Hand-over note: selector valve for a sprayer builder

I visited a builder of farm sprayers and liquid-fertiliser rigs. They need a three-way valve, worked by hand from above. It sends pump delivery to either of two lines, or lets the pump draw from either of two tanks. They want 6,000 a year.

The two side ports lie on one axis and the common port points straight down. Both sides must shut at mid-travel, the side lines must never join, and the handle must show which port is open.

**Pipework.** All three ports meet the customer's manifold flanges: 76 mm bore, 114 mm outside, gasket recess 99 mm by 3 mm, 40° V-band clamp bearing outside 94 mm diameter. The clamps reach 70 mm from the port axis, and gloved fingers need 20 mm between clamp and handle.

**Room.**
- Side faces: 220 mm apart at most
- Bottom face: within 90 mm of the side ports' axis
- Top: within 140 mm of that axis
- Housing width: 140 mm
- Handle sweep: 230 mm from its pivot
- Mass: 3 kg at most, as the pipework carries it

**Duty.**
- Water with farm chemicals and ammonia fertiliser, up to 50 °C, outdoors in the sun
- 8 bar steady, fed from either direction; 12 bar proof
- 800 L/min at no more than 5 m/s anywhere in the valve
- No more than 120 N at the grip to turn it at 8 bar
- The end stops must survive a 200 N shove at the grip

**Cost.** We should aim for a works cost of €45.

**Our shop.** We are an injection moulder with a small machine shop. We can't mould sections over about 6.5 mm, and assembly is by hand at one bench.

**Design reasoning**

**What the duty asks**

800 L/min is 0.0133 m³/s. At 5 m/s that needs 2,670 mm², a bore of 58 mm. I take a nominal 64 mm, which mould draft brings down to 62.4 mm at the narrowest.

Two ordinary valves on a tee would do the switching. But a 114 mm tee flange and two valves of even 90 mm make 294 mm, against 220 mm allowed, and the operator would have two handles. So it is one ball with an L-shaped passage. Its lower opening stays on the stem's axis and always faces the common port; its side opening swings through 180° from one side port to the other.

Brass is out because of the ammonia. Stainless steel would stand the liquid, but the ball alone, about 250 cm³ when solid, would weigh 2.0 kg of the 3 kg. Most wetted mouldings are therefore polypropylene: 30% glass-filled for the body and its tower, talc-filled for the ball, where turned-open glass fibres would scour the seats. Nylon is stronger but swells in water, which would shift the sealing bores. The end plates are 40% glass-filled PPS, as pressure bends them harder than polypropylene bears for long.

**How large the ball must be**

Each seat touches the ball out to a radius of 38 mm. The lower bore, 31.6 mm in radius at its mouth, must stay outside that band. The two lie at right angles, so the ball's radius must exceed √(38² + 31.6²) = 49.4 mm. I take 52 mm, a 104 mm ball, which leaves a rim of about 4 mm round the lower mouth.

The side opening's rounded edge lies 41.6° from its axis and the seat's outer edge 47.0° from its own. Together that is 88.6°, so at mid-travel both seats bear on unbroken ball. The opening spans 83° and the side ports' seat bores are 103° apart, so it can never join them.

A lower trunnion is impossible, as the common port is there. The ball floats between two PTFE seats instead. The stem's blade lies along the side opening, so pressure can slide the ball onto the shut seat. Over the 38 mm radius, 8 bar gives 3.6 kN, about 4 kN with the seat's spring load. On 1,218 mm² of projected seat that is 3.3 MPa.

Rigidly nipped seats would lose their load as the plastic creeps. I put a 68 × 5 mm O-ring behind each, squeezed 1.35 mm, as seal and spring at once.

**Closing the barrel**

The ball needs a wide opening, and each seat needs a pocket. The body is a barrel, open at both ends, between two identical end plates. One mould serves both ends, which helps the cost aim. The plates are drawn hard against the body, so the seat pockets' spacing doesn't depend on how tight the bolts are.

Pressure pushes a plate outward with π × 56.8² × 0.8 = 8.1 kN, or 2.0 kN per bolt. Four M10 bolts at 9 N·m give about 4.5 kN each. Creep at 50 °C will lower that; a test must show that more than 2.0 kN is left, or the joint opens. They sit on a 98 mm square, at the corners. The same circle of bolts turned by 45° would make the housing 167 mm wide; this one is 126 mm.

A third bolted plate for the bottom port would put its face at least 62 + 38 = 100 mm down, against 90 mm allowed. So I mould that port into the body, with its face at 81 mm.

Away from the cored joint faces the barrel is mostly 5.2 to 5.7 mm thick, thinning to 3.4 mm under the bolt holes. Hoop stress there is 0.8 × 56.8 / 3.4 = 13 MPa, against the 20 to 25 MPa this material bears for long. That leaves out the peaks round the bottom port.

**Living with 6.5 mm sections**

Body and end plates are cored from their joint faces, leaving ribs between the bolts and the round parts. Two rings of pockets core each plate's spigot.

The ball can't be moulded solid in one shot, and a hollow one would trap chemicals. I mould the passage first, as a 4 mm tube with fins, then mould a 3.5 mm skin over it that fills the gaps. The sphere is then turned.

The handle must start at least 90 mm above the port axis to clear clamp and fingers, so the body needs a raised top with a stop on it. Moulded as one block it would be far too thick, and the barrel below blocks any core. The body carries a ribbed turret, and a separate tower, a shell with a 3 mm wall, is welded over it in a shear joint. Four keys between the turret's ribs set the angle and back up the weld.

**Stem, lever and stop**

The stem is 316 stainless, turned and milled from bar. It goes in from inside, and its 37 mm collar bears up against a PTFE washer, so pressure can't blow it out. If the ball sticks, 200 N at 190 mm puts 38 N·m through its 17.2 mm ring grooves: 38 MPa in shear.

With a friction of 0.05 on wet PTFE, I estimate 7 N·m to turn the valve empty and 16 to 17 N·m at 8 bar. The lever reaches 206 mm; at a grip 190 mm out that is about 90 N. The seats' friction also holds it where it is left.

The lever is glass-filled nylon, moulded open below. Two ribs in its hub meet the tower's stop, one at each end of travel. A 200 N shove, less seat friction, brings about 30 N·m there, or 1.3 kN at a mean radius of 22.9 mm. The stop's loaded faces therefore run out in 5 mm fillets, and the ribs start above them. A third flat on the stem lets the lever fit only one way, and an off-centre blade does the same for the ball, so the lever always points at the open port.

**Bought parts and assembly**

O-rings are EPDM, fitted with silicone grease, as mineral grease swells it. Cup square bolts, nuts, spring washers and the lever's M6 screw are stainless.

1. Weld the tower to the body, and press a mouth ring into the bottom port.
2. Fit washer and O-rings to the stem and push it up from inside.
3. Turn the blade along the barrel and slide in the ball.
4. Dress each end plate with its mouth ring, O-rings and seat, and push it in.
5. Fit the bolts and tighten them crosswise.
6. Fit lever, washer and screw, test for leaks and torque, then snap in the cap.

**Check against the brief**

- Switching: met by geometry. Both sides shut at 90°, where the lever is set by eye, as no detent marks it; a seat's bore opens only 90 − 41.6 − 38.7 = 9.7° off that. The ball never joins the side lines, though a leak past the shut seat would (see "Either direction"), and the lever shows the open port.
- Flanges: the 76 mm bore, 114 mm outside and the 99 × 3 mm recess are met. The mouth flares to 87 mm to keep the flange root's wall even, so the housing alone has the 76 mm bore only from 9 mm below the face. A polypropylene ring fills each flare back to 76 mm, but for a groove 1.3 mm wide at its foot. Small crush ribs hold it until the gasket does, and the gasket has a land 6 mm wide round it. The clamp's 20° flank is straight from 93.6 mm diameter outward, which meets the 94 mm. The clamp's fit on the 5 mm rim is to be tested on a real fitting.
- Room: met. 192 mm between side faces (limit 220), 81 mm down (90), 124 mm up (140), 126 mm wide (140), 206 mm sweep (230), 25 mm for fingers (at least 20).
- Mass: met by estimate, 2.4 kg; to be weighed. The two end plates in PPS are 0.65 kg of that. If the body and tower must follow, their 427 cm³, at 1.65 against 1.13 g/cm³, would add 0.2 kg and make 2.6 kg, before the wave springs.
- Flow: met as a mean over the section, 4.4 m/s at the narrowest bore.
- Steady 8 bar at 50 °C: not proved. I estimate local stresses at the end plates' necks and bolt bosses of up to 72 × 8 / 12 = 48 MPa. Glass-filled polypropylene suits only 30 MPa in long bending, three eighths of the 80 MPa at which it breaks. The PPS is heavier and dearer, but breaks at about 170 MPa, and three eighths of that is 64 MPa. Its weld lines beside the bolt holes bear less, so creep tests decide. Whether the body too passes 30 MPa has still to be worked out; if it does, it and its welded tower must also be PPS.
- 12 bar proof: to be tested. Estimated peaks in the end plates reach 72 MPa, against about 170 MPa at break, at room temperature; polypropylene, at about 80 MPa, would be too close to a burst. The test waits until the body's local stresses are worked out.
- Either direction: missed in the long run. Fed from the shut side port, the ball is pushed off that port's seat, and only the O-ring makes the seat follow. I expect 8 bar when new but only about 4 bar after creep. Suction from tanks needs under 1 bar. For pressure, a stainless wave spring must back each seat, whose back must be recessed to make room; its force has to be worked out, as it also loads the lever.
- Grip force: about 90 N by estimate without the wave springs, to be tested with them.
- 200 N shove: to be tested. I expect cracks to begin at about 270 N, a thin margin. It must be worked out again for 50 °C and for slack seats, which leave the stop the full 38 N·m; if it falls below 200 N, the stop's 3.8 mm walls must be thickened.
- Chemicals and sun: PP, PPS, PTFE, EPDM and stainless in the liquid, UV-stabilised PP and nylon outside; to be tested with the customer's mixes, and the PPS in the sun too. The O-rings are the weak spot. Ammonia can attack FKM, so all six are EPDM, to be tried first in the oilier mixes, which can swell it.
- €45: not costed, which must be done before release. The shared end-plate mould, the moulded ball and the standard fasteners serve it; the PPS, the wave springs and the rings in the mouths work against it.
- Our shop: not shown. The thickest rib junctions have still to be measured against 6.5 mm, and a trial build timed to see if one bench can keep up with 6,000 a year.

**Still open**

The model below has neither the wave springs nor the recesses for them.

Release waits for both, for the body's local stresses, and for the other sums and tests above.

design.py (build123d, millimetres) builds the pieces and their assembly, and ends with product, the parts list, where each made piece names the folder of its shop programs. Its other words: bodies: what moves as one, the first standing still; joins: how the copies of a body hold; joints: a tree, each at 0 in the pose drawn; holds_by: the pair that keeps a setting, or hand, or load; stops: copies that meet at the end of a range; order: each copy with the way it comes from, and how far; show: about six seconds of the product at work; stands: false if it is held, hung or bolted down; mounted: what a wall, door or bench holds; yearly: how many are made in a year; spec: the ratings, loads, sizes and flows of such a product.

FILE: design.py
"""Three-way ball valve, 3 inch, bottom port, with clamp flanges.

Body, ball, stem and lever are drawn about the ball's centre. The end plate
and what it carries are drawn as on the +x side.
"""
from math import acos, degrees, radians, sqrt, tan

from build123d import *


DRAFT = 0.6
SLOPE = tan(radians(DRAFT))
PLAY = 0.2
BODY_CORD, SEAT_CORD, STEM_CORD = 3.5, 5, 3  # of the O-rings

# Ports: 300-series manifold flange, for its gasket and its V-band clamp
PORT_R, FLANGE_R, GASKET_R, GASKET_DEPTH = 38, 57, 49.5, 3
FLANGE_RIM, NECK_R, ROOT_FILLET = 5, 43.5, 5  # slim, so that no section passes 6.5 mm
MOUTH_R, MOUTH_ANGLE, MOUTH_BLEND = 43.5, 48, 0.4  # a flared mouth keeps the root's wall even
RING_SEAT, RING_LEAD, RING_TIP = 1.2, 0.4, 1  # a ring fills the flare back to the bore
RING_SHELF_R = MOUTH_R - RING_SEAT / tan(radians(MOUTH_ANGLE))
FLANGE_BACK = 20  # the flank of a 40 degree V-band
SIDE_FACE, BOTTOM_FACE = 96, 81  # from the ball's centre
BORE_R = 32  # each port narrows to the ball's bore

# Body
BODY_END, BARREL_R = 58, 62
SQUARE, SQUARE_THICK = 126, 9
BOLT_PITCH, SLEEVE_R = 98, 11
BOLT_CIRCLE_R, CORNER_R = BOLT_PITCH / sqrt(2), (SQUARE - BOLT_PITCH) / 2
PANEL, PANEL_DEPTH = (57, 50), 0.5
CHAMBER_R, BODY_RING_ROOM, LEAD_IN, LEAD_ANGLE = 56.8, 4.4, 4, 20
SHOULDER = BODY_END - LEAD_IN - 1  # backs the O-ring beyond the lead-in
CHAMBER_RIBS, CHAMBER_RIB = 8, (3.8, 2.5)  # keep the O-rings in place under suction
BOLT_HOLE_R, CORE_R, CORE_FILLET, KEEL = 6.4, 60.2, 1.5, 60.6  # the cores from the ends reach to CORE_R
VALLEY = [(18, -59.2), (27, -57.8), (45, -57.8)]  # floor of the hollow beside a lower sleeve
FACE_RING_R, FACE_RIM, FACE_POCKET, FACE_RIB = 59.7, 2, 6, 3  # coring of the joint faces
THROAT_R, THROAT = 37, (63, 67.2)  # the bottom neck draws in under the barrel
HAUNCH_TOP, HAUNCH_WIDTH = 60, 58
PORT_COLLAR_R, PORT_COLLAR_TOP = 35.5, 47
TURRET_R, TURRET_WALL, TURRET_RIB, TURRET_FLOOR_R, STEM_BOSS_R = 27.3, 3.2, 3, 61, 15

# Tower: a shell welded on the body's ribbed turret
TOWER, TOWER_R, TOWER_FOOT, TOWER_TOP, TOWER_EDGE_R, TOWER_WALL = 75, 9, 52, 82, 3.5, 3
PAD_R, PAD_TOP = 30, 85
TURRET_TOP = PAD_TOP - TOWER_WALL - 0.5
SHEAR, SHEAR_DEPTH = 0.3, 2.5  # the weld's shear joint, so much tight on the turret's diameter
WELD_RIM = TURRET_TOP - SHEAR_DEPTH - 1  # lower edge of the joint's lead-in
KEY_RADII, KEY_HEIGHT = (20, 23.5), 6
STOP_RADII, STOP_ANGLE, STOP_HEIGHT, STOP_WALL, STOP_FILLET = (17, 28.7), 90, 10, 3.8, 5
TRAVEL = 180

# End plate
PLATE, PLATE_CROWN, BOSS_FACE = 120, 69, 68
LIP, LIP_THICK, LIP_BLEND = 123, 1.5, 15
NECK_STEP_R, NECK_STEP, NECK_FILLET = 52, 0.6, 3
BOLT_SOCKET, SOCKET_DEPTH, BOSS_HOLE_R = 11, 6.8, 5.3
SPIGOT_END, SPIGOT_NOSE, SEAT_WALL_R = 36.5, 46, 49.5
SPIGOT_R, SHOULDER_R = CHAMBER_R - 2.7, CHAMBER_R - PLAY
SPIGOT_RIBS, SPIGOT_RIB, BOSS_WALL_R, BOSS_FAN = 24, 2.5, 10.5, 30
SPIGOT_POCKETS = [(42.2, 45.6, 66.8), (SEAT_WALL_R, 52.2, 65.8)]  # inner and outer radius, floor
CRUSH_RIBS, CRUSH_R, CRUSH, POCKET_PLAY = 12, 1, 0.15, 0.1

BALL_R, BALL_TOP, BALL_BOTTOM, BALL_BACK, MOUTH_EDGE_R = 52, 48, 38, 9, 1.5
BALL_SKIN, BALL_TUBE, FIN_GAPS, FIN_GAP, FIN_PITCH, CORE_GATE = 3.5, 4, 10, 3, 6.4, 3
CORE_FACE = BALL_BOTTOM - BALL_SKIN
SLOT_FLOOR, SLOT_PLAY = 39.5, 0.25
SEAT_BORE_R, SEAT_LAND_R, SEAT_R, SEAT_BACK, SEAT_CHAMFER = 32.5, 38, 46, 45, 0.5
SEAT_GROOVE_R, SEAT_GROOVE, SEAT_GROOVE_DEPTH, SEAT_FLOAT = 34.2, 6.4, 3.55, 0.1
SEAT_FRONT = sqrt(BALL_R**2 - SEAT_LAND_R**2)
POCKET_FLOOR = SEAT_BACK + SEAT_FLOAT
GROOVE_FLOOR = POCKET_FLOOR + SEAT_GROOVE_DEPTH

# Stem
STEM_BORE_R, STEM_R, STEM_TOP, STEM_FLATS = 11, 10.9, 108, 16
JOURNAL_R, JOURNAL_TOP = 11.1, 67  # steadies the stem in the wide end of the drafted bore
BLADE, BLADE_END = 12, SLOT_FLOOR + 0.5
BLADE_OFFSET = 1.5  # off centre, so that the ball goes in one way only
COLLAR_R, COLLAR_BOTTOM, COLLAR_TOP = 18.5, BALL_TOP + 0.5, 55.5
GROOVE_R, GROOVE_WIDTH, GROOVES = 8.6, 4, (72, 79)
THRUST_BORE_R, THRUST_THICK = 11.6, 1.5
THRUST_FACE = COLLAR_TOP + THRUST_THICK
SCREW_D, SCREW_LENGTH, TAP_DEPTH, TAP_DRILL, DRILL_DEPTH = 6, 16, 14, 5, 18
DRILL_POINT = TAP_DRILL / 2 / tan(radians(59))

# Lever and cap
HUB_R, HUB_BOTTOM, HUB_SHOULDER, HUB_TOP = 32.5, 86, 101.5, 109.5
ARM_BOTTOM, ARM_DRAFT, ARM_EDGE_R, ARM_CORNER_R = 95, 1.5, 4, 9
ARM_FOOT_R = 1.5
LEVER_PARTING = ARM_BOTTOM + ARM_FOOT_R
HEAD_R = 25.5
TAIL, TAIL_HALF = -46, 19
TIP, TIP_HALF = 206, 16.5
CROWN = [(TAIL - 1, 119.5), (30, 122), (TIP + 1, 110)]
LEVER_WALL, LEVER_RIB, LEVER_RIBS = 3.2, 2, (60, 88, 116, 144, 172)
STOP_RIB, ARCH_RADII, SOCKET_WALL, SOCKET_PLAY = 3, (23.2, 26.7), 5.3, 0.1
WELL_R, WELL_FLOOR = 16, STEM_TOP + 3.5
CATCH_WIDTH, CATCH_BOTTOM, NOTCH = 8, 116, (5, 7, 0.8)
CAP_R, CAP_SEAT, CAP_RIM, CAP_TOP = 19, 120.5, 122, 124
SKIRT_R, SKIRT_END, BEAD, CAP_WALL = 15, 112.3, 0.6, 1.6
BEAD_TOP = CATCH_BOTTOM - PLAY / 2

BOLT_D, BOLT_LENGTH, BOLT_THREAD = 10, 150, 32
BOLT_HEAD_R, BOLT_HEAD, BOLT_SQUARE = 12, 5, 6  # DIN 603
WASHER_THICK, SCREW_WASHER_THICK = 2.2, 1.6


def turned(points, axis=Axis.Z, rounds=(), mode=Mode.ADD):
    """Revolves (radius, place along the axis) points; rounds: (index, radius)."""
    flat = [(r, a) if axis == Axis.Z else (a, r) for r, a in points]
    with BuildSketch(Plane.XZ) as profile:
        Polygon(*flat, align=None)
        for index, radius in rounds:
            fillet(profile.vertices().sort_by_distance(flat[index])[0], radius)
    return revolve(profile.sketch, axis, mode=mode)


def post(radius, length, narrow_end=Align.MIN, mode=Mode.ADD):
    """A drafted round post or core pin, placed by its narrow end: MIN grows up, MAX down."""
    radii = [radius, radius + SLOPE * length][::1 if narrow_end == Align.MIN else -1]
    Cone(*radii, length, align=(Align.CENTER, Align.CENTER, narrow_end), mode=mode)


def drafted(faces, root, height, mode=Mode.ADD):
    """Stands flat outlines on the plane root, narrowing along its normal."""
    add([root * Solid.extrude_taper(face, (0, 0, height), DRAFT) for face in faces], mode=mode)


def flange_outline(face):
    """The outside of a clamp flange, from the neck to the face."""
    root = FLANGE_RIM + (FLANGE_R - NECK_R) * tan(radians(FLANGE_BACK))
    return [(NECK_R, face - root), (FLANGE_R, face - FLANGE_RIM), (FLANGE_R - 0.1, face)]


def port_outline(face):
    """The gasket recess, the mouth ring's seat and the mouth, from the face to the bore."""
    floor = face - GASKET_DEPTH
    return [(GASKET_R + PLAY, face), (GASKET_R, floor), (MOUTH_R, floor),
            (MOUTH_R - 0.02, floor - RING_SEAT), (RING_SHELF_R, floor - RING_SEAT),
            (PORT_R, floor - (MOUTH_R - PORT_R) * tan(radians(MOUTH_ANGLE)))]


def bolt_places():
    return GridLocations(BOLT_PITCH, BOLT_PITCH, 2, 2)


def sector(inner, outer, angle):
    """A piece of a ring, even about +x."""
    with BuildSketch() as ring:
        Circle(outer)
        Circle(inner, mode=Mode.SUBTRACT)
        reach = outer * tan(radians(angle / 2))
        Polygon((0, 0), (outer, -reach), (outer, reach), align=None, mode=Mode.INTERSECT)
    return ring.sketch


def ribbed_ring(inner, outer, count, rib):
    """The pockets between radial ribs."""
    with BuildSketch() as ring:
        Circle(outer)
        Circle(inner, mode=Mode.SUBTRACT)
        with PolarLocations(outer / 2, count, 180 / count):
            Rectangle(outer + 1, rib, mode=Mode.SUBTRACT)
    return ring.faces()


def joint_pockets(face, square, ring_r, walls):
    """Core a joint face out to a rim, a ring, eight ribs and the walls round the bolts."""
    with BuildSketch() as outline:
        RectangleRounded(square - 2 * FACE_RIM, square - 2 * FACE_RIM, CORNER_R - FACE_RIM)
        if square < SQUARE:  # the end plate's bosses stand out of its square
            with bolt_places():
                Circle(CORNER_R - FACE_RIM)
            fillet([v for v in outline.vertices() if min(abs(v.X), abs(v.Y)) < BOLT_PITCH / 2 - 1], 2)
        ring = Circle(ring_r, mode=Mode.PRIVATE)
        rib = Rectangle(2 * SQUARE, FACE_RIB, mode=Mode.PRIVATE)
    ribs = [Rot(Z=angle) * rib.face() for angle in range(0, 180, 45)]
    with BuildPart() as pockets:
        drafted(outline.faces(), face, FACE_POCKET)
        drafted([ring.face(), *ribs, *walls], -face.offset(FACE_POCKET), FACE_POCKET, Mode.SUBTRACT)
        # round corners where the bolts' load enters the ring
        corners = [e for e in pockets.edges() if e.bounding_box().size.X > FACE_POCKET / 2]
        fillet([e for e in corners if abs(abs(e.center().Y) - abs(e.center().Z)) < CORNER_R], 0.6)
    return pockets.part


def bolt_holes(wall=0):
    """Each is drawn out toward the barrel, which cores the foot of its sleeve."""
    with BuildSketch() as holes:
        with PolarLocations(BOLT_CIRCLE_R, 4, 45):
            Circle(BOLT_HOLE_R + wall)
            Rectangle(BOLT_CIRCLE_R - CORE_R + wall, 2 * (BOLT_HOLE_R + wall), align=(Align.MAX, Align.CENTER))
        if not wall:
            fillet([v for v in holes.vertices() if Vector(v).length < BARREL_R], CORE_FILLET)
    return holes.sketch


def end_cores():
    """Bolt holes, and the hollows beside the lower sleeves, from the -x end to the middle."""
    with BuildSketch() as valleys:
        Polygon(*VALLEY, (VALLEY[-1][0], -BOLT_PITCH / 2), (VALLEY[0][0], -BOLT_PITCH / 4), align=None)
        mirror(about=Plane.YZ)
        Circle(CORE_R, mode=Mode.SUBTRACT)
        add(bolt_holes(FACE_RIM), mode=Mode.SUBTRACT)
    with BuildPart() as cores:
        drafted(bolt_holes().faces() + valleys.faces(), Plane.YZ.offset(-BODY_END), BODY_END)
    return cores.part


def upright_core():
    """Bottom port, room for the stem's collar, and stem bore, in one line."""
    port = [*port_outline(BOTTOM_FACE), (PORT_R - 0.1, THROAT[1] + 3), (BORE_R, THROAT[0] + 1.2)]
    lead, step = THRUST_FACE + 2, 5 - PORT_COLLAR_TOP
    with BuildPart() as core:
        turned([(0, -BOTTOM_FACE), *[(r, -z) for r, z in port], (BORE_R - 0.25, step),
                (COLLAR_R + 1.6, step), (COLLAR_R + 0.5, THRUST_FACE), (STEM_BORE_R + 1, THRUST_FACE),
                (STEM_BORE_R + SLOPE * (PAD_TOP - lead), lead), (STEM_BORE_R, PAD_TOP), (0, PAD_TOP)],
               rounds=[(4, MOUTH_BLEND), (7, 2), (8, 4)])
    return core.part


def make_body():
    inner, room = BODY_END - SQUARE_THICK, SHOULDER - BODY_RING_ROOM
    half = BOLT_PITCH / 2
    with BuildPart() as body:
        # barrel and bolt sleeves
        with BuildSketch(Plane.YZ) as section:
            Circle(BARREL_R)
            with PolarLocations(BOLT_CIRCLE_R, 4, 45):
                Circle(SLEEVE_R)
            fillet(section.vertices(), 1)
        extrude(amount=-BODY_END)
        # square end flange; its inner face is a shallow cone, for draft
        turned([(0, 2 - inner), (SQUARE, -2 - inner), (SQUARE, -BODY_END), (0, -BODY_END)], Axis.X)
        fillet([e for e in body.edges() if abs(e.center().X + inner) < 1 and e.bounding_box().size.X < 1], 1)
        with BuildSketch(mode=Mode.PRIVATE) as outline:
            RectangleRounded(SQUARE, SQUARE, CORNER_R)
            offset(amount=SLOPE * BODY_END)
        drafted(outline.faces(), -Plane.YZ, BODY_END, Mode.INTERSECT)
        # a keel ties the lower sleeves to the bottom port
        with BuildSketch(Plane.YZ):
            Polygon((-half, -half - SLEEVE_R), (0, -KEEL), (half, -half - SLEEVE_R), (half, -half), (-half, -half),
                    align=None)
        extrude(amount=-inner - 2)
        # cored from the end
        add(end_cores(), mode=Mode.SUBTRACT)
        add(joint_pockets(Plane.YZ.offset(-BODY_END), SQUARE, FACE_RING_R, bolt_holes(FACE_RIB).faces()),
            mode=Mode.SUBTRACT)
        mirror(about=Plane.YZ)
        # marking panel, and its twin on the far side
        with BuildPart(mode=Mode.SUBTRACT):
            with BuildSketch(Plane.XZ):
                RectangleRounded(*PANEL, 4)
            extrude(amount=SQUARE, both=True)
            Cylinder(BARREL_R - PANEL_DEPTH, SQUARE, rotation=(0, 90, 0), mode=Mode.SUBTRACT)
        # bottom port
        port = [(0, half - 3), (THROAT_R, half - 3), (THROAT_R, THROAT[0]), (NECK_R, THROAT[1]),
                *flange_outline(BOTTOM_FACE), (0, BOTTOM_FACE)]
        turned([(r, -z) for r, z in port], rounds=[(2, 2.5), (4, ROOT_FILLET), (6, 0.6)])
        # haunches thicken the throat under the sleeves, where the clamp's pull bends it most
        with BuildPart():
            turned([(0, -HAUNCH_TOP), (THROAT_R, -HAUNCH_TOP), (NECK_R, -THROAT[1]), (0, -THROAT[1])])
            Box(HAUNCH_WIDTH, SQUARE, 2 * BOTTOM_FACE, mode=Mode.INTERSECT)
        # turret for the tower, on a sunk floor: stem boss, thrust pad, ring and four ribs
        with BuildPart(mode=Mode.SUBTRACT):
            with Locations((0, 0, half)):
                post(TURRET_R + 4, half)
            Cylinder(TURRET_FLOOR_R, SQUARE, rotation=(0, 90, 0), mode=Mode.SUBTRACT)
        with BuildPart():
            with Locations((0, 0, TURRET_TOP)):
                post(TURRET_R, TURRET_TOP - half, Align.MAX)
            drafted(ribbed_ring(STEM_BOSS_R, TURRET_R - TURRET_WALL, 4, TURRET_RIB),
                    -Plane.XY.offset(TURRET_TOP), TURRET_TOP - half, Mode.SUBTRACT)
        for radius, top in ((COLLAR_R + 3.5, THRUST_FACE + 4.3), (STEM_BOSS_R - 0.1, PAD_TOP)):
            with Locations((0, 0, top)):
                post(radius, top - half, Align.MAX)
        # chamber, with a lead-in for an O-ring at each end, and ribs between the two rings
        chamber = [(CHAMBER_R - SLOPE * room, 0), (CHAMBER_R, room), (CHAMBER_R + 0.06, BODY_END - LEAD_IN),
                   (CHAMBER_R + LEAD_IN * tan(radians(LEAD_ANGLE)), BODY_END), (0, BODY_END)]
        turned([*chamber, *[(r, -x) for r, x in chamber[:0:-1]]], Axis.X, mode=Mode.SUBTRACT)
        with BuildSketch(Plane.YZ):
            with PolarLocations(CHAMBER_R - 1, CHAMBER_RIBS, 180 / CHAMBER_RIBS):
                Rectangle(*CHAMBER_RIB)
        extrude(amount=room, both=True, taper=DRAFT)
        # a collar inside the chamber carries the barrel's hoop load round the port
        with BuildPart():
            with BuildSketch(Plane.XY.offset(-BOTTOM_FACE)):
                Circle(PORT_COLLAR_R)
            extrude(amount=BOTTOM_FACE - PORT_COLLAR_TOP)
            Cylinder(CHAMBER_R + 1, SQUARE, rotation=(0, 90, 0), mode=Mode.INTERSECT)
        add(upright_core(), mode=Mode.SUBTRACT)
    return body.part


def tower_block(inset=0):
    """The tower without its pad, as a solid; with an inset, the room inside it."""
    with BuildPart() as block:
        with BuildSketch(Plane.XY.offset(TOWER_FOOT)):
            RectangleRounded(TOWER - 2 * inset, TOWER - 2 * inset, TOWER_R - inset)
        extrude(amount=TOWER_TOP - TOWER_FOOT - inset, taper=DRAFT)
        fillet(block.edges().group_by(Axis.Z)[-1], max(TOWER_EDGE_R - inset, 1.5))
    return block.part


def lever_stop():
    """Box-shaped, even about +x; both faces that the lever meets run out in a wide fillet."""
    (inner, outer), lean = STOP_RADII, SLOPE * STOP_HEIGHT
    with BuildPart() as stop:
        turned([(inner - 1, -1), (outer + 1, -1), (outer + 1, 0), (outer, 0), (outer - lean, STOP_HEIGHT),
                (inner + lean, STOP_HEIGHT), (inner, 0), (inner - 1, 0)], rounds=[(3, 0.8), (6, 0.8)])
        with BuildPart(mode=Mode.SUBTRACT):
            with BuildSketch(Plane.YZ.rotated((0, 0, STOP_ANGLE / 2))) as room:
                Polygon((0, 0), (PAD_R, 0), (PAD_R, STOP_HEIGHT), (-lean, STOP_HEIGHT), align=None)
                fillet(room.vertices().sort_by_distance((0, 0))[0], STOP_FILLET)
            extrude(amount=PAD_R, both=True)
            mirror(about=Plane.XZ)
        with BuildSketch():
            offset(sector(inner, outer, STOP_ANGLE), -STOP_WALL)
        extrude(amount=STOP_HEIGHT, taper=-DRAFT, mode=Mode.SUBTRACT)
    return stop.part


def make_tower():
    with BuildPart() as tower:
        add(tower_block())
        with Locations((0, 0, PAD_TOP)):
            post(PAD_R, PAD_TOP - TOWER_TOP, Align.MAX)
        # hollow; the turret enters a recess under the pad, and the foot follows the barrel
        add(tower_block(TOWER_WALL), mode=Mode.SUBTRACT)
        with Locations((0, 0, WELD_RIM)):
            post(PAD_R, TURRET_TOP - WELD_RIM)
        shear_r, shear_end, lead_r = TURRET_R - SHEAR / 2, TURRET_TOP - SHEAR_DEPTH, TURRET_R + PLAY / 2
        turned([(0, TURRET_TOP), (shear_r, TURRET_TOP), (shear_r + 0.02, shear_end), (lead_r, shear_end - SHEAR),
                (lead_r + 0.02, WELD_RIM), (0, WELD_RIM)], mode=Mode.SUBTRACT)
        with Locations((0, 0, TURRET_TOP)):
            post(STEM_BOSS_R + PLAY, PAD_TOP - TURRET_TOP, mode=Mode.SUBTRACT)
        Cylinder(BARREL_R + PLAY / 2, SQUARE, rotation=(0, 90, 0), mode=Mode.SUBTRACT)
        # four keys between the turret's ribs set the stop's angle and back up the weld
        drafted(ribbed_ring(*KEY_RADII, 4, TURRET_RIB + 2 * PLAY), -Plane.XY.offset(TURRET_TOP), KEY_HEIGHT)
        add(Pos(0, 0, PAD_TOP) * Rot(Z=-TRAVEL / 2) * lever_stop())
    return tower.part

def make_end_plate():
    joint = Plane.YZ.offset(BODY_END)
    groove_out, pocket_r = SEAT_GROOVE_R + SEAT_GROOVE, SEAT_R + POCKET_PLAY
    with BuildPart() as plate:
        # the plate's face is a shallow cone, for draft, with a low step round the neck
        with BuildSketch(mode=Mode.PRIVATE) as outline:
            RectangleRounded(PLATE, PLATE, CORNER_R)
        drafted(outline.faces(), joint, SIDE_FACE - BODY_END)
        turned([(0, BODY_END), (SQUARE * 0.7, BODY_END), (SQUARE * 0.7, BOSS_FACE - 1),
                (NECK_STEP_R + NECK_STEP, PLATE_CROWN - NECK_STEP), (NECK_STEP_R, PLATE_CROWN),
                (NECK_R, PLATE_CROWN + 0.5), *flange_outline(SIDE_FACE), (0, SIDE_FACE)], Axis.X,
               [(5, NECK_FILLET), (6, ROOT_FILLET), (8, 0.6)], Mode.INTERSECT)
        with BuildSketch(joint) as lip:
            RectangleRounded(LIP, LIP, CORNER_R)
            with bolt_places():
                Circle(CORNER_R - 0.05)
            fillet([v for v in lip.vertices() if min(abs(v.X), abs(v.Y)) < BOLT_PITCH / 2 - 1], LIP_BLEND)
        extrude(amount=LIP_THICK)
        # corner bosses with flat seats; square sockets hold the necks of DIN 603 bolts, and end short of the joint face
        boss = turned([(0, BODY_END), (CORNER_R, BODY_END), (CORNER_R - 0.1, BOSS_FACE), (0, BOSS_FACE)],
                      rounds=[(2, 1.5)], mode=Mode.PRIVATE)
        with Locations(Plane.YZ), bolt_places():
            add(boss)
        with BuildSketch(Plane.YZ.offset(BOSS_FACE)):
            with bolt_places():
                Circle(BOLT_HEAD_R + 0.5)
        extrude(amount=2, mode=Mode.SUBTRACT)
        with BuildSketch(mode=Mode.PRIVATE) as sockets:
            with bolt_places():
                RectangleRounded(BOLT_SOCKET, BOLT_SOCKET, 1)
        drafted(sockets.faces(), -Plane.YZ.offset(BOSS_FACE), SOCKET_DEPTH, Mode.SUBTRACT)
        with Locations(Plane.YZ.offset(BOSS_FACE - SOCKET_DEPTH)), bolt_places():
            post(BOSS_HOLE_R, BOSS_FACE - SOCKET_DEPTH - BODY_END, Align.MAX, Mode.SUBTRACT)
        # cored from the joint face; ribs fan out from each boss to the spigot
        with BuildSketch(mode=Mode.PRIVATE), PolarLocations(BOLT_CIRCLE_R, 4, 45):
            walls = Circle(BOSS_WALL_R).faces()
            for angle in (-BOSS_FAN, BOSS_FAN):
                walls += Rectangle(2 * CORNER_R, SPIGOT_RIB, angle, align=(Align.MAX, Align.CENTER)).faces()
        add(joint_pockets(joint, PLATE, SHOULDER_R + 0.15, walls), mode=Mode.SUBTRACT)
        # spigot with the O-ring's shoulder, and the wall round the seat
        turned([(0, BODY_END), (SHOULDER_R + 0.05, BODY_END), (SHOULDER_R, SHOULDER), (SPIGOT_R, SHOULDER),
                (SPIGOT_R - 0.06, SPIGOT_NOSE + 1.5), (SPIGOT_R - 0.6, SPIGOT_NOSE), (SEAT_WALL_R - 0.1, SPIGOT_NOSE),
                (SEAT_WALL_R - 0.3, SPIGOT_END), (0, SPIGOT_END)], Axis.X)
        # bore, groove for the seat's O-ring, and the pocket that confines the seat
        turned([(0, SIDE_FACE), *port_outline(SIDE_FACE), (PORT_R - 0.35, GROOVE_FLOOR + 4.5),
                (BORE_R + 0.1, GROOVE_FLOOR + 2), (BORE_R, POCKET_FLOOR),
                (SEAT_GROOVE_R, POCKET_FLOOR), (SEAT_GROOVE_R + 0.05, GROOVE_FLOOR), (groove_out, GROOVE_FLOOR),
                (groove_out + 0.05, POCKET_FLOOR), (pocket_r, POCKET_FLOOR), (pocket_r + 0.1, SPIGOT_END),
                (0, SPIGOT_END)], Axis.X, [(4, MOUTH_BLEND)], Mode.SUBTRACT)
        # two rings of pockets core the spigot; the ribs between them back the seat
        for inner, outer, floor in SPIGOT_POCKETS:
            drafted(ribbed_ring(inner, outer, SPIGOT_RIBS, SPIGOT_RIB), Plane.YZ.offset(POCKET_FLOOR),
                    floor - POCKET_FLOOR, Mode.SUBTRACT)
        # crush ribs keep the seat in, and let its O-ring push it onto the ball
        rib = turned([(0, SPIGOT_END + 2), (CRUSH_R / 2, SPIGOT_END + 2), (CRUSH_R, SPIGOT_END + 4),
                      (CRUSH_R, POCKET_FLOOR), (0, POCKET_FLOOR)], mode=Mode.PRIVATE)
        with Locations(Plane.YZ), PolarLocations(SEAT_R - CRUSH + CRUSH_R, CRUSH_RIBS, 180 / SPIGOT_RIBS):
            add(rib)
    return plate.part


def make_mouth_ring():
    """Fills a port's flare back to the bore; crush ribs hold it until the gasket does."""
    shelf = SIDE_FACE - GASKET_DEPTH - RING_SEAT
    top, rim_r, cone_r = shelf + RING_SEAT - PLAY / 2, MOUTH_R - POCKET_PLAY, RING_SHELF_R - PLAY
    tip = shelf - (cone_r - PORT_R - RING_TIP) * tan(radians(MOUTH_ANGLE))
    rib = shelf + RING_LEAD + 0.1
    with BuildPart() as ring:
        turned([(PORT_R + 0.05, top), (rim_r, top), (rim_r - 0.02, shelf + RING_LEAD),
                (rim_r - 0.02 - RING_LEAD, shelf), (cone_r, shelf), (PORT_R + RING_TIP, tip), (PORT_R, tip)], Axis.X)
        with Locations(Plane.YZ.offset(rib)), PolarLocations(MOUTH_R + CRUSH - CRUSH_R, CRUSH_RIBS, 180 / CRUSH_RIBS):
            post(CRUSH_R, top - rib)
    return ring.part


def side_bore():
    """The ball's side opening: its edge is rounded to spare the seats, and it runs on to hollow the back."""
    edge_r = BORE_R + MOUTH_EDGE_R
    edge = Vector(sqrt((BALL_R - MOUTH_EDGE_R)**2 - edge_r**2), edge_r)
    blend = edge.normalized() * BALL_R
    back_r = BORE_R - SLOPE * 2 * edge.X
    back = (-sqrt((BALL_R - BALL_BACK)**2 - back_r**2), back_r)
    with BuildPart() as bore:
        with BuildSketch():
            with BuildLine():
                RadiusArc((BALL_BACK - BALL_R, 0), back, BALL_R - BALL_BACK)
                Line(back, (edge.X, BORE_R))
                TangentArc((edge.X, BORE_R), blend, tangent=(1, 0))
                Polyline(blend, (blend.X, blend.Y + 3), (2 * BALL_R, blend.Y + 4), (2 * BALL_R, 0),
                         (BALL_BACK - BALL_R, 0))
            make_face()
        revolve(axis=Axis.X)
    return bore.part


def ball_slot(wall=0):
    """Lies along the side opening, so that the ball floats onto the shut port's seat."""
    with BuildPart() as slot:
        with BuildSketch(Plane.XY.offset(SLOT_FLOOR - wall)):
            with Locations((0, BLADE_OFFSET)):
                Rectangle(2 * BALL_R, BLADE + 2 * SLOT_PLAY + 2 * wall)
        extrude(amount=BALL_R, taper=-DRAFT)
    return slot.part


def ball_blank(stock=0):
    """The bored sphere, with stock on its outside."""
    with BuildPart() as blank:
        Sphere(BALL_R + stock)
        for flat in (Plane.XY.offset(BALL_TOP + stock), Plane.YX.offset(BALL_BOTTOM + stock)):
            split(bisect_by=flat, keep=Keep.BOTTOM)
        post(BORE_R - 0.8, BALL_R, Align.MAX, Mode.SUBTRACT)
        add(side_bore(), mode=Mode.SUBTRACT)
    return blank.part


def make_ball_core():
    """The first shot: the L passage as a finned tube."""
    tube_r = BORE_R + BALL_TUBE
    with BuildPart() as core:
        add(ball_blank(-BALL_SKIN))
        split(bisect_by=Plane.YZ.offset(CORE_FACE), keep=Keep.BOTTOM)
        with BuildPart(mode=Mode.SUBTRACT):
            with BuildSketch():
                with GridLocations(FIN_PITCH, 0, FIN_GAPS, 1):
                    Rectangle(FIN_GAP, 2 * BALL_R)
            extrude(amount=BALL_R, taper=-DRAFT, both=True)
            Cylinder(tube_r, 2 * BALL_R, rotation=(0, 90, 0), mode=Mode.SUBTRACT)
            with Locations((0, 0, -BALL_R)):
                post(tube_r - 0.8, BALL_R, mode=Mode.SUBTRACT)
        add(ball_slot(BALL_SKIN - 0.5), mode=Mode.SUBTRACT)
    return core.part


def ball_insert():
    """The core as it is loaded for the second shot, with the stub of its gate."""
    with BuildPart() as insert:
        add(make_ball_core())
        with Locations((BALL_SKIN - BALL_R, 0, 0)):
            Box(0.6, CORE_GATE + 0.4, CORE_GATE + 0.4)
    return insert.part


def make_ball():
    """The second shot fills between the fins, so that the ball is solid, and forms the sphere."""
    with BuildPart() as ball:
        add(ball_blank())
        add([ball_slot(), ball_insert()], mode=Mode.SUBTRACT)
    return ball.part


def make_seat():
    with BuildPart() as seat:
        turned([(SEAT_BORE_R, SEAT_FRONT), (SEAT_R, SEAT_FRONT), (SEAT_R, SEAT_BACK - SEAT_CHAMFER),
                (SEAT_R - SEAT_CHAMFER, SEAT_BACK), (SEAT_BORE_R, SEAT_BACK)], Axis.X)
        Sphere(BALL_R, rotation=(0, 90, 0), mode=Mode.SUBTRACT)
    return seat.part


def stem_outline():
    """(radius, z) of the turned stem, from the top down, without its grooves."""
    return [(STEM_R - 1, STEM_TOP), (STEM_R, STEM_TOP - 2), (STEM_R, JOURNAL_TOP + 1), (JOURNAL_R, JOURNAL_TOP),
            (JOURNAL_R, COLLAR_TOP), (COLLAR_R, COLLAR_TOP), (COLLAR_R, BLADE_END)]


def stem_flats():
    """Two flats and a third toward the open port, so that the lever fits one way."""
    with BuildSketch() as flats:
        with Locations((-STEM_R, 0)):
            Rectangle(2 * STEM_R + STEM_FLATS, STEM_FLATS)
    return flats.sketch


def make_stem():
    with BuildPart() as stem:
        turned([(0, STEM_TOP), *stem_outline(), (0, BLADE_END)], rounds=[(5, 0.4)])
        for z in GROOVES:
            with BuildSketch(Plane.XY.offset(z)):
                Circle(COLLAR_R)
                Circle(GROOVE_R, mode=Mode.SUBTRACT)
            extrude(amount=GROOVE_WIDTH / 2, both=True, mode=Mode.SUBTRACT)
        with BuildSketch(Plane.XY.offset(PAD_TOP)):
            Circle(COLLAR_R)
            add(stem_flats(), mode=Mode.SUBTRACT)
        extrude(amount=STEM_TOP - PAD_TOP, mode=Mode.SUBTRACT)
        with BuildSketch(Plane.XY.offset(BLADE_END)):
            Circle(COLLAR_R + 1)
            with Locations((0, BLADE_OFFSET)):
                Rectangle(4 * COLLAR_R, BLADE, mode=Mode.SUBTRACT)
        extrude(amount=COLLAR_BOTTOM - BLADE_END, mode=Mode.SUBTRACT)
        # M6 for the lever screw
        turned([(0, STEM_TOP), (SCREW_D / 2, STEM_TOP), (SCREW_D / 2, STEM_TOP - TAP_DEPTH),
                (TAP_DRILL / 2, STEM_TOP - TAP_DEPTH), (TAP_DRILL / 2, STEM_TOP - DRILL_DEPTH),
                (0, STEM_TOP - DRILL_DEPTH - DRILL_POINT)], mode=Mode.SUBTRACT)
    return stem.part


def make_thrust_washer():
    with BuildPart() as washer:
        with BuildSketch():
            Circle(COLLAR_R)
            Circle(THRUST_BORE_R, mode=Mode.SUBTRACT)
        extrude(amount=THRUST_THICK)
    return washer.part


def lever_arm(inset=0):
    """The arm as a solid; with an inset, the room inside it."""
    with BuildPart() as arm:
        with BuildSketch(Plane.XY.offset(ARM_BOTTOM)) as plan:
            with BuildLine():
                neck = Vector(-sqrt(HEAD_R**2 - (TAIL_HALF + 2)**2), -TAIL_HALF - 2)
                Polyline((TAIL, 0), (TAIL, -TAIL_HALF), neck)
                tip = Vector(TIP, -TIP_HALF)
                tangent = tip.normalized().rotate(Axis.Z, -degrees(acos(HEAD_R / tip.length))) * HEAD_R
                RadiusArc(neck, tangent, -HEAD_R)
                Polyline(tangent, tip, (TIP, 0))
                mirror(about=Plane.XZ)
            make_face()
            ends = plan.vertices().group_by(Axis.X)
            fillet([v for v in ends[0] + ends[-1] if abs(v.Y) > 1], ARM_CORNER_R)
            fillet([v for v in plan.vertices() if abs(v.X - neck.X) < 0.01], 2)
            if inset:
                offset(amount=-inset)
        extrude(amount=CAP_TOP - ARM_BOTTOM, taper=ARM_DRAFT)
        with BuildSketch(Plane.XZ):
            with BuildLine():
                crown = ThreePointArc(*[(x, z - inset) for x, z in CROWN])
                Polyline(crown @ 0, (TAIL - 1, 0), (TIP + 1, 0), crown @ 1)
            make_face()
        extrude(amount=HUB_R, both=True, mode=Mode.INTERSECT)
        fillet(arm.faces().sort_by(Axis.Z)[-1].edges(), max(ARM_EDGE_R - inset, 1))
        if not inset:
            fillet(arm.faces().sort_by(Axis.Z)[0].edges(), ARM_FOOT_R)
    return arm.part


def catch_windows():
    """The core reaches the underside of the cap's two catches through these."""
    with BuildPart() as windows:
        with BuildSketch(Plane.XY.offset(STEM_TOP)):
            with GridLocations(0, 2 * SKIRT_R, 1, 2):
                Rectangle(CATCH_WIDTH + 1, 2.6)
        extrude(amount=CATCH_BOTTOM - STEM_TOP, taper=DRAFT)
    return windows.part


def prising_notch():
    """Lets a blade in under the rim of the cap."""
    width, length, depth = NOTCH
    with BuildPart() as notch:
        with BuildSketch(Plane.XY.offset(CAP_SEAT - depth)):
            with Locations((0, CAP_R + 2)):
                Rectangle(width, length)
        extrude(amount=CAP_TOP - CAP_SEAT)
    return notch.part


def make_lever():
    hub_in = HUB_R - LEVER_WALL
    roof, rib_bottom = CAP_SEAT - 1, PAD_TOP + STOP_FILLET
    with BuildPart() as lever:
        add(lever_arm())
        turned([(0, HUB_BOTTOM), (HUB_R - PLAY, HUB_BOTTOM), (HUB_R, LEVER_PARTING),
                (HUB_R - 0.2, HUB_SHOULDER), (WELL_R, HUB_TOP), (0, HUB_TOP)], rounds=[(3, 4)])
        # hollow below, between cross ribs; the hub's wall runs up to the roof
        with BuildPart(mode=Mode.SUBTRACT):
            add(lever_arm(LEVER_WALL))
            turned([(hub_in - 0.6, HUB_BOTTOM), (HUB_R + 0.2, HUB_BOTTOM), (HUB_R + 0.6, CAP_TOP),
                    (hub_in - 1, CAP_TOP)], mode=Mode.SUBTRACT)
            with BuildSketch(Plane.XY.offset(ARM_BOTTOM)):
                with Locations(*[(x, 0) for x in LEVER_RIBS]):
                    Rectangle(LEVER_RIB, 2 * HUB_R)
            extrude(amount=CAP_TOP - ARM_BOTTOM, taper=-DRAFT, mode=Mode.SUBTRACT)
        turned([(0, HUB_BOTTOM), (hub_in, HUB_BOTTOM), (hub_in - 0.2, HUB_SHOULDER - 2),
                (WELL_R, HUB_TOP - LEVER_WALL), (0, HUB_TOP - LEVER_WALL)], mode=Mode.SUBTRACT)
        # boss round the stem, and two ribs that meet the tower's stop above its fillets, with an arch between them
        with BuildSketch(Plane.XY.offset(rib_bottom)):
            with Locations(Rot(Z=(TRAVEL - STOP_ANGLE) / 2)):
                Rectangle(hub_in + 1, STOP_RIB, align=(Align.MIN, Align.MAX))
            mirror(about=Plane.XZ)
        extrude(amount=roof - rib_bottom, taper=-DRAFT)
        arch = sector(*ARCH_RADII, TRAVEL - STOP_ANGLE - STOP_RIB)
        drafted(arch.faces(), Plane((0, 0, roof), (1, 0, 0), (0, 0, -1)), roof - rib_bottom)
        with BuildSketch(Plane.XY.offset(HUB_BOTTOM)):
            Circle(STEM_R)
            add(stem_flats(), mode=Mode.INTERSECT)
            offset(amount=SOCKET_WALL)
        extrude(amount=WELL_FLOOR - HUB_BOTTOM, taper=-DRAFT)
        with BuildSketch(Plane.XY.offset(HUB_BOTTOM)):
            Circle(STEM_R)
            add(stem_flats(), mode=Mode.INTERSECT)
            offset(amount=SOCKET_PLAY + SLOPE * (STEM_TOP - HUB_BOTTOM), kind=Kind.INTERSECTION)
        extrude(amount=STEM_TOP - HUB_BOTTOM, taper=DRAFT, mode=Mode.SUBTRACT)
        # well for the screw, seat for the cap and two catches for its bead
        with Locations((0, 0, STEM_TOP)):
            post(WELL_R + 2.5, roof - STEM_TOP)
        turned([(0, CAP_TOP), (CAP_R + PLAY, CAP_TOP), (CAP_R + PLAY / 2, CAP_SEAT), (WELL_R, CAP_SEAT),
                (WELL_R - 0.1, WELL_FLOOR), (SCREW_D / 2 + 0.3, WELL_FLOOR),
                (SCREW_D / 2 + 0.25, STEM_TOP), (0, STEM_TOP)], mode=Mode.SUBTRACT)
        with BuildSketch(mode=Mode.PRIVATE) as catches:
            Rectangle(CATCH_WIDTH, 2 * WELL_R + 2)
            Circle(SKIRT_R + PLAY / 2, mode=Mode.SUBTRACT)
        drafted(catches.faces(), Plane.XY.offset(CATCH_BOTTOM), CAP_SEAT - CATCH_BOTTOM)
        add([catch_windows(), prising_notch()], mode=Mode.SUBTRACT)
    return lever.part


def make_lever_cap():
    inner = SKIRT_R - CAP_WALL + 0.4
    with BuildPart() as cap:
        with BuildSketch(Plane.XZ):
            with BuildLine():
                TangentArc((0, CAP_TOP), (CAP_R - 0.1, CAP_RIM), tangent=(1, 0))
                Polyline((CAP_R - 0.1, CAP_RIM), (CAP_R, CAP_SEAT), (SKIRT_R, CAP_SEAT),
                         (SKIRT_R, BEAD_TOP), (SKIRT_R + BEAD, BEAD_TOP), (SKIRT_R + BEAD, BEAD_TOP - BEAD),
                         (SKIRT_R - PLAY, SKIRT_END), (inner, SKIRT_END), (inner - 0.1, CAP_SEAT + 0.7))
                TangentArc((0, CAP_TOP - CAP_WALL), (inner - 0.1, CAP_SEAT + 0.7), tangent=(1, 0))
                Line((0, CAP_TOP - CAP_WALL), (0, CAP_TOP))
            make_face()
        revolve(axis=Axis.Z)
    return cap.part


def make_o_ring(centre_r, cord):
    # round, as it is before it is squeezed: 22% at the body, 27% behind a seat, 15 to 18% at the stem
    with BuildPart() as ring:
        Torus(centre_r, cord / 2)
    return ring.part


def make_tie_bolt():
    """DIN 603 cup square bolt."""
    with BuildPart() as bolt:
        with BuildSketch(Plane.XZ):
            with BuildLine():
                TangentArc((0, BOLT_HEAD), (BOLT_HEAD_R, 1), tangent=(1, 0))
                Polyline((BOLT_HEAD_R, 1), (BOLT_HEAD_R, 0), (BOLT_D / 2, 0), (BOLT_D / 2, 1 - BOLT_LENGTH),
                         (BOLT_D / 2 - 1, -BOLT_LENGTH), (0, -BOLT_LENGTH), (0, BOLT_HEAD))
            make_face()
        revolve(axis=Axis.Z)
        with BuildSketch():
            RectangleRounded(BOLT_D + PLAY, BOLT_D + PLAY, 1)
        extrude(amount=-BOLT_SQUARE)
    return bolt.part


def make_nut(flats=16, height=8.4):
    """ISO 4032 M10."""
    with BuildPart() as nut:
        turned([(BOLT_D / 2, 0), (flats / 2, 0), (flats / 2 + 1.25, 1), (flats / 2 + 1.25, height - 1),
                (flats / 2, height), (BOLT_D / 2, height)])
        with BuildSketch():
            RegularPolygon(flats / 2, 6, major_radius=False)
        extrude(amount=height, mode=Mode.INTERSECT)
    return nut.part


def make_washer(bore, outside, thick):
    with BuildPart() as washer:
        with BuildSketch():
            Circle(outside / 2)
            Circle(bore / 2, mode=Mode.SUBTRACT)
        extrude(amount=thick)
    return washer.part


def make_spring_washer():
    """DIN 127 B M10, pressed flat."""
    with BuildPart() as washer:
        add(make_washer(10.2, 18.1, WASHER_THICK))
        with BuildSketch():
            Rectangle(BOLT_D, 0.8, align=(Align.MIN, Align.CENTER))
        extrude(amount=WASHER_THICK, mode=Mode.SUBTRACT)
    return washer.part


def make_lever_screw(head_r=5, key=5):
    """ISO 4762 M6."""
    with BuildPart() as screw:
        turned([(0, -SCREW_LENGTH), (SCREW_D / 2 - 0.6, -SCREW_LENGTH), (SCREW_D / 2, 0.6 - SCREW_LENGTH),
                (SCREW_D / 2, 0), (head_r, 0), (head_r, SCREW_D - 0.6), (head_r - 0.5, SCREW_D), (0, SCREW_D)])
        with BuildSketch(Plane.XY.offset(SCREW_D)):
            RegularPolygon(key / 2, 6, major_radius=False)
        extrude(amount=-3.3, mode=Mode.SUBTRACT)
    return screw.part

if __name__ == "__main__":
    centre = Pos(0, 0, BOTTOM_FACE)
    ends = [centre, centre * Rot(Z=180)]
    along_x = Rot(Y=90)
    ports = [*ends, centre * along_x * Pos(BOTTOM_FACE - SIDE_FACE, 0, 0)]
    corners = [centre * Pos(0, y * BOLT_PITCH / 2, z * BOLT_PITCH / 2) for z in (1, -1) for y in (-1, 1)]
    end_plate, seat, tie_bolt, nut = make_end_plate(), make_seat(), make_tie_bolt(), make_nut()
    washer, mouth_ring = make_spring_washer(), make_mouth_ring()
    body_ring = make_o_ring((SPIGOT_R + CHAMBER_R) / 2, BODY_CORD)
    seat_ring = make_o_ring(SEAT_GROOVE_R + SEAT_CORD / 2, SEAT_CORD)
    stem_ring = make_o_ring(GROOVE_R + STEM_CORD / 2, STEM_CORD)
    body_ring_at = Pos(SHOULDER - BODY_RING_ROOM / 2, 0, 0) * along_x
    seat_ring_at = Pos(SEAT_BACK + (SEAT_FLOAT + SEAT_GROOVE_DEPTH) / 2, 0, 0) * along_x
    assembly = Compound(children=[
        centre * make_body(),  # Body-1
        centre * make_tower(),  # Tower-1
        *[end * end_plate for end in ends],  # End plate
        *[port * mouth_ring for port in ports],  # Mouth ring
        *[end * seat for end in ends],  # Seat
        *[end * seat_ring_at * seat_ring for end in ends],  # Seat O-ring
        *[end * body_ring_at * body_ring for end in ends],  # Body O-ring
        centre * make_ball_core(),  # Ball core-1
        centre * make_ball(),  # Ball-1
        centre * make_stem(),  # Stem-1
        *[centre * Pos(0, 0, z) * stem_ring for z in GROOVES],  # Stem O-ring
        centre * Pos(0, 0, COLLAR_TOP) * make_thrust_washer(),  # Thrust washer-1
        centre * make_lever(),  # Lever-1
        centre * Pos(0, 0, WELL_FLOOR) * make_washer(6.4, 12, SCREW_WASHER_THICK),  # Lever washer-1
        centre * Pos(0, 0, WELL_FLOOR + SCREW_WASHER_THICK) * make_lever_screw(),  # Lever screw-1
        centre * make_lever_cap(),  # Lever cap-1
        *[at * Pos(-BOSS_FACE, 0, 0) * Rot(Y=-90) * tie_bolt for at in corners],  # Tie bolt
        *[at * Pos(BOSS_FACE, 0, 0) * along_x * washer for at in corners],  # Washer
        *[at * Pos(BOSS_FACE + WASHER_THICK, 0, 0) * along_x * Rot(Z=30) * nut for at in corners],  # Nut
    ])


def copies(name, count):
    return [f"{name}-{k + 1}" for k in range(count)]


def put(names, way, travel):
    return {"put": names, "from": way, "travel": travel}


def end_steps(k, way):
    """One end plate is dressed aside, then pushed into the body."""
    inward = [-way, 0, 0]
    return [{"group": f"end {k}", "steps": [{"put": [f"End plate-{k}"]}, put([f"Mouth ring-{k}"], [way, 0, 0], 20),
                                            put([f"Body O-ring-{k}"], inward, 30),
                                            put([f"Seat O-ring-{k}"], inward, 20), put([f"Seat-{k}"], inward, 20)]},
            put([f"@end {k}"], [way, 0, 0], 40)]

def flow(way, open_at, shut_at, inward=False):
    """Between the bottom port and a side port; inward: fed from the side, as when it selects between two tanks."""
    mouths = [[0, 0, 5], [way * (SIDE_FACE - 5), 0, BOTTOM_FACE]]
    return {"of": "water", "bar": 8, "bore": 62, "in": mouths[inward], "out": mouths[not inward],
            "open": {"lever": open_at}, "shut": {"lever": shut_at}}


def o_ring(size, cord):
    return {"bought": f"ORING {size}x{cord}", "material": "rubber EPDM", "finish": "black rubber"}


UP, DOWN = [0, 0, 1], [0, 0, -1]
BLACK, RED, STAINLESS = "#1e2022 plastic", "#ee2433 plastic", "stainless steel"

product = {
    "name": "Three-way ball valve, 3 inch, bottom port, clamp flanges",
    "yearly": 6000,
    # the PP and nylon mouldings that stand in the sun are of UV-stabilised grades
    "pieces": {
        "Body": {"folder": "body", "material": "PP-GF30", "finish": BLACK},
        "Tower": {"folder": "tower", "material": "PP-GF30", "finish": BLACK},
        "End plate": {"folder": "end_plate", "material": "PPS-GF40", "finish": BLACK},
        "Mouth ring": {"folder": "mouth_ring", "material": "PP", "finish": BLACK},
        # both shots of the ball are of a talc-filled grade
        "Ball core": {"folder": "ball_core", "material": "PP", "finish": BLACK},
        "Ball": {"folder": "ball", "material": "PP", "finish": BLACK},
        "Seat": {"folder": "seat", "material": "PTFE", "finish": "white plastic"},
        "Stem": {"folder": "stem", "material": "stainless steel 316", "finish": STAINLESS},
        "Thrust washer": {"folder": "thrust_washer", "material": "PTFE", "finish": "white plastic"},
        "Lever": {"folder": "lever", "material": "PA6-GF30", "finish": RED},
        "Lever cap": {"folder": "lever_cap", "material": "PP", "finish": RED},
        "Body O-ring": o_ring(107, BODY_CORD),
        "Seat O-ring": o_ring(68, SEAT_CORD),
        "Stem O-ring": o_ring(17, STEM_CORD),
        "Tie bolt": {"bought": f"cup square bolt DIN 603 M{BOLT_D}x{BOLT_LENGTH} A2",
                     "material": "stainless steel 304", "finish": STAINLESS, "grams": 104,
                     "threads": [{"male": True, "d": BOLT_D, "pitch": 1.5,
                                  "from": [0, 0, BOLT_THREAD - BOLT_LENGTH], "to": [0, 0, -BOLT_LENGTH]}]},
        "Washer": {"bought": "spring washer DIN 127 B M10 A2", "material": "stainless spring steel 301",
                   "finish": STAINLESS, "grams": 3},
        "Nut": {"bought": "ISO4032 M10", "material": "stainless steel 304", "finish": STAINLESS},
        "Lever washer": {"bought": "ISO7089 M6", "material": "stainless steel 304", "finish": STAINLESS},
        # set with thread-locking compound
        "Lever screw": {"bought": "ISO4762 M6x16", "material": "stainless steel 304", "finish": STAINLESS},
    },
    # the ball only turns with the stem: it floats along the blade, and the seats float in their pockets
    "bodies": {"housing": ["Body-1"],
               "rotor": ["Ball core-1", "Ball-1", "Stem-1", *copies("Stem O-ring", 2), "Lever-1", "Lever washer-1",
                         "Lever screw-1", "Lever cap-1"]},
    "joins": [["Tower-1", "Body-1", "weld"],  # ultrasonic, in a shear joint round the turret's ring
              ["Ball-1", "Ball core-1", "overmould"],
              ["Seat-1", "End plate-1", "press"], ["Seat-2", "End plate-2", "press"],
              ["Mouth ring-1", "End plate-1", "press"], ["Mouth ring-2", "End plate-2", "press"],
              ["Mouth ring-3", "Body-1", "press"],
              ["Lever cap-1", "Lever-1", "snap"]],
    # the O-rings press both seats on the ball, whose friction of about 7 N m holds the lever
    "joints": [{"name": "lever", "type": "hinge", "on": "housing", "moves": "rotor", "at": [0, 0, BOTTOM_FACE],
                "axis": UP, "range": [0, TRAVEL], "holds_by": ["Seat-1", "Ball-1"]}],
    "stops": [{"joint": "lever", "at": at, "between": ["Lever-1", "Tower-1"]} for at in (0, TRAVEL)],
    "order": [
        {"put": ["Body-1"]},
        put(["Tower-1"], UP, 40),
        put(["Mouth ring-3"], DOWN, 20),
        {"group": "stem", "steps": [{"put": ["Stem-1"]}, put(["Thrust washer-1"], UP, 60),
                                    put(["Stem O-ring-1"], UP, 50), put(["Stem O-ring-2"], UP, 40)]},
        put(["@stem"], DOWN, 200),
        {"group": "ball", "steps": [{"put": ["Ball core-1"]}, put(["Ball-1"], UP, 100)]},
        put(["@ball"], [1, 0, 0], 120),
        *end_steps(1, 1),
        *end_steps(2, -1),
        put(copies("Tie bolt", 4), [-1, 0, 0], 160),
        put(copies("Washer", 4), [1, 0, 0], 35),
        put(copies("Nut", 4), [1, 0, 0], 35),
        put(["Lever-1"], UP, 30),
        put(["Lever washer-1"], UP, 20),
        put(["Lever screw-1"], UP, 35),
        put(["Lever cap-1"], UP, 15),
    ],
    "show": [{"move": {"lever": TRAVEL / 2}, "seconds": 1.5}, {"move": {"lever": TRAVEL}, "seconds": 1.5},
             {"move": {"lever": TRAVEL / 2}, "seconds": 1.5}, {"move": {"lever": 0}, "seconds": 1.5}],
    "stands": False,
    "mounted": ["Body-1"],  # the pipework holds it by all three flanges
    "spec": {"flows": [flow(1, 0, TRAVEL / 2), flow(-1, TRAVEL, TRAVEL / 2),
                       flow(1, 0, TRAVEL, inward=True), flow(-1, TRAVEL, 0, inward=True)],
             "loads": [{"in": "Body-1", "bar": 8}, {"in": "End plate-1", "bar": 8},
                       {"joint": "lever", "newtons": 200}]},
}
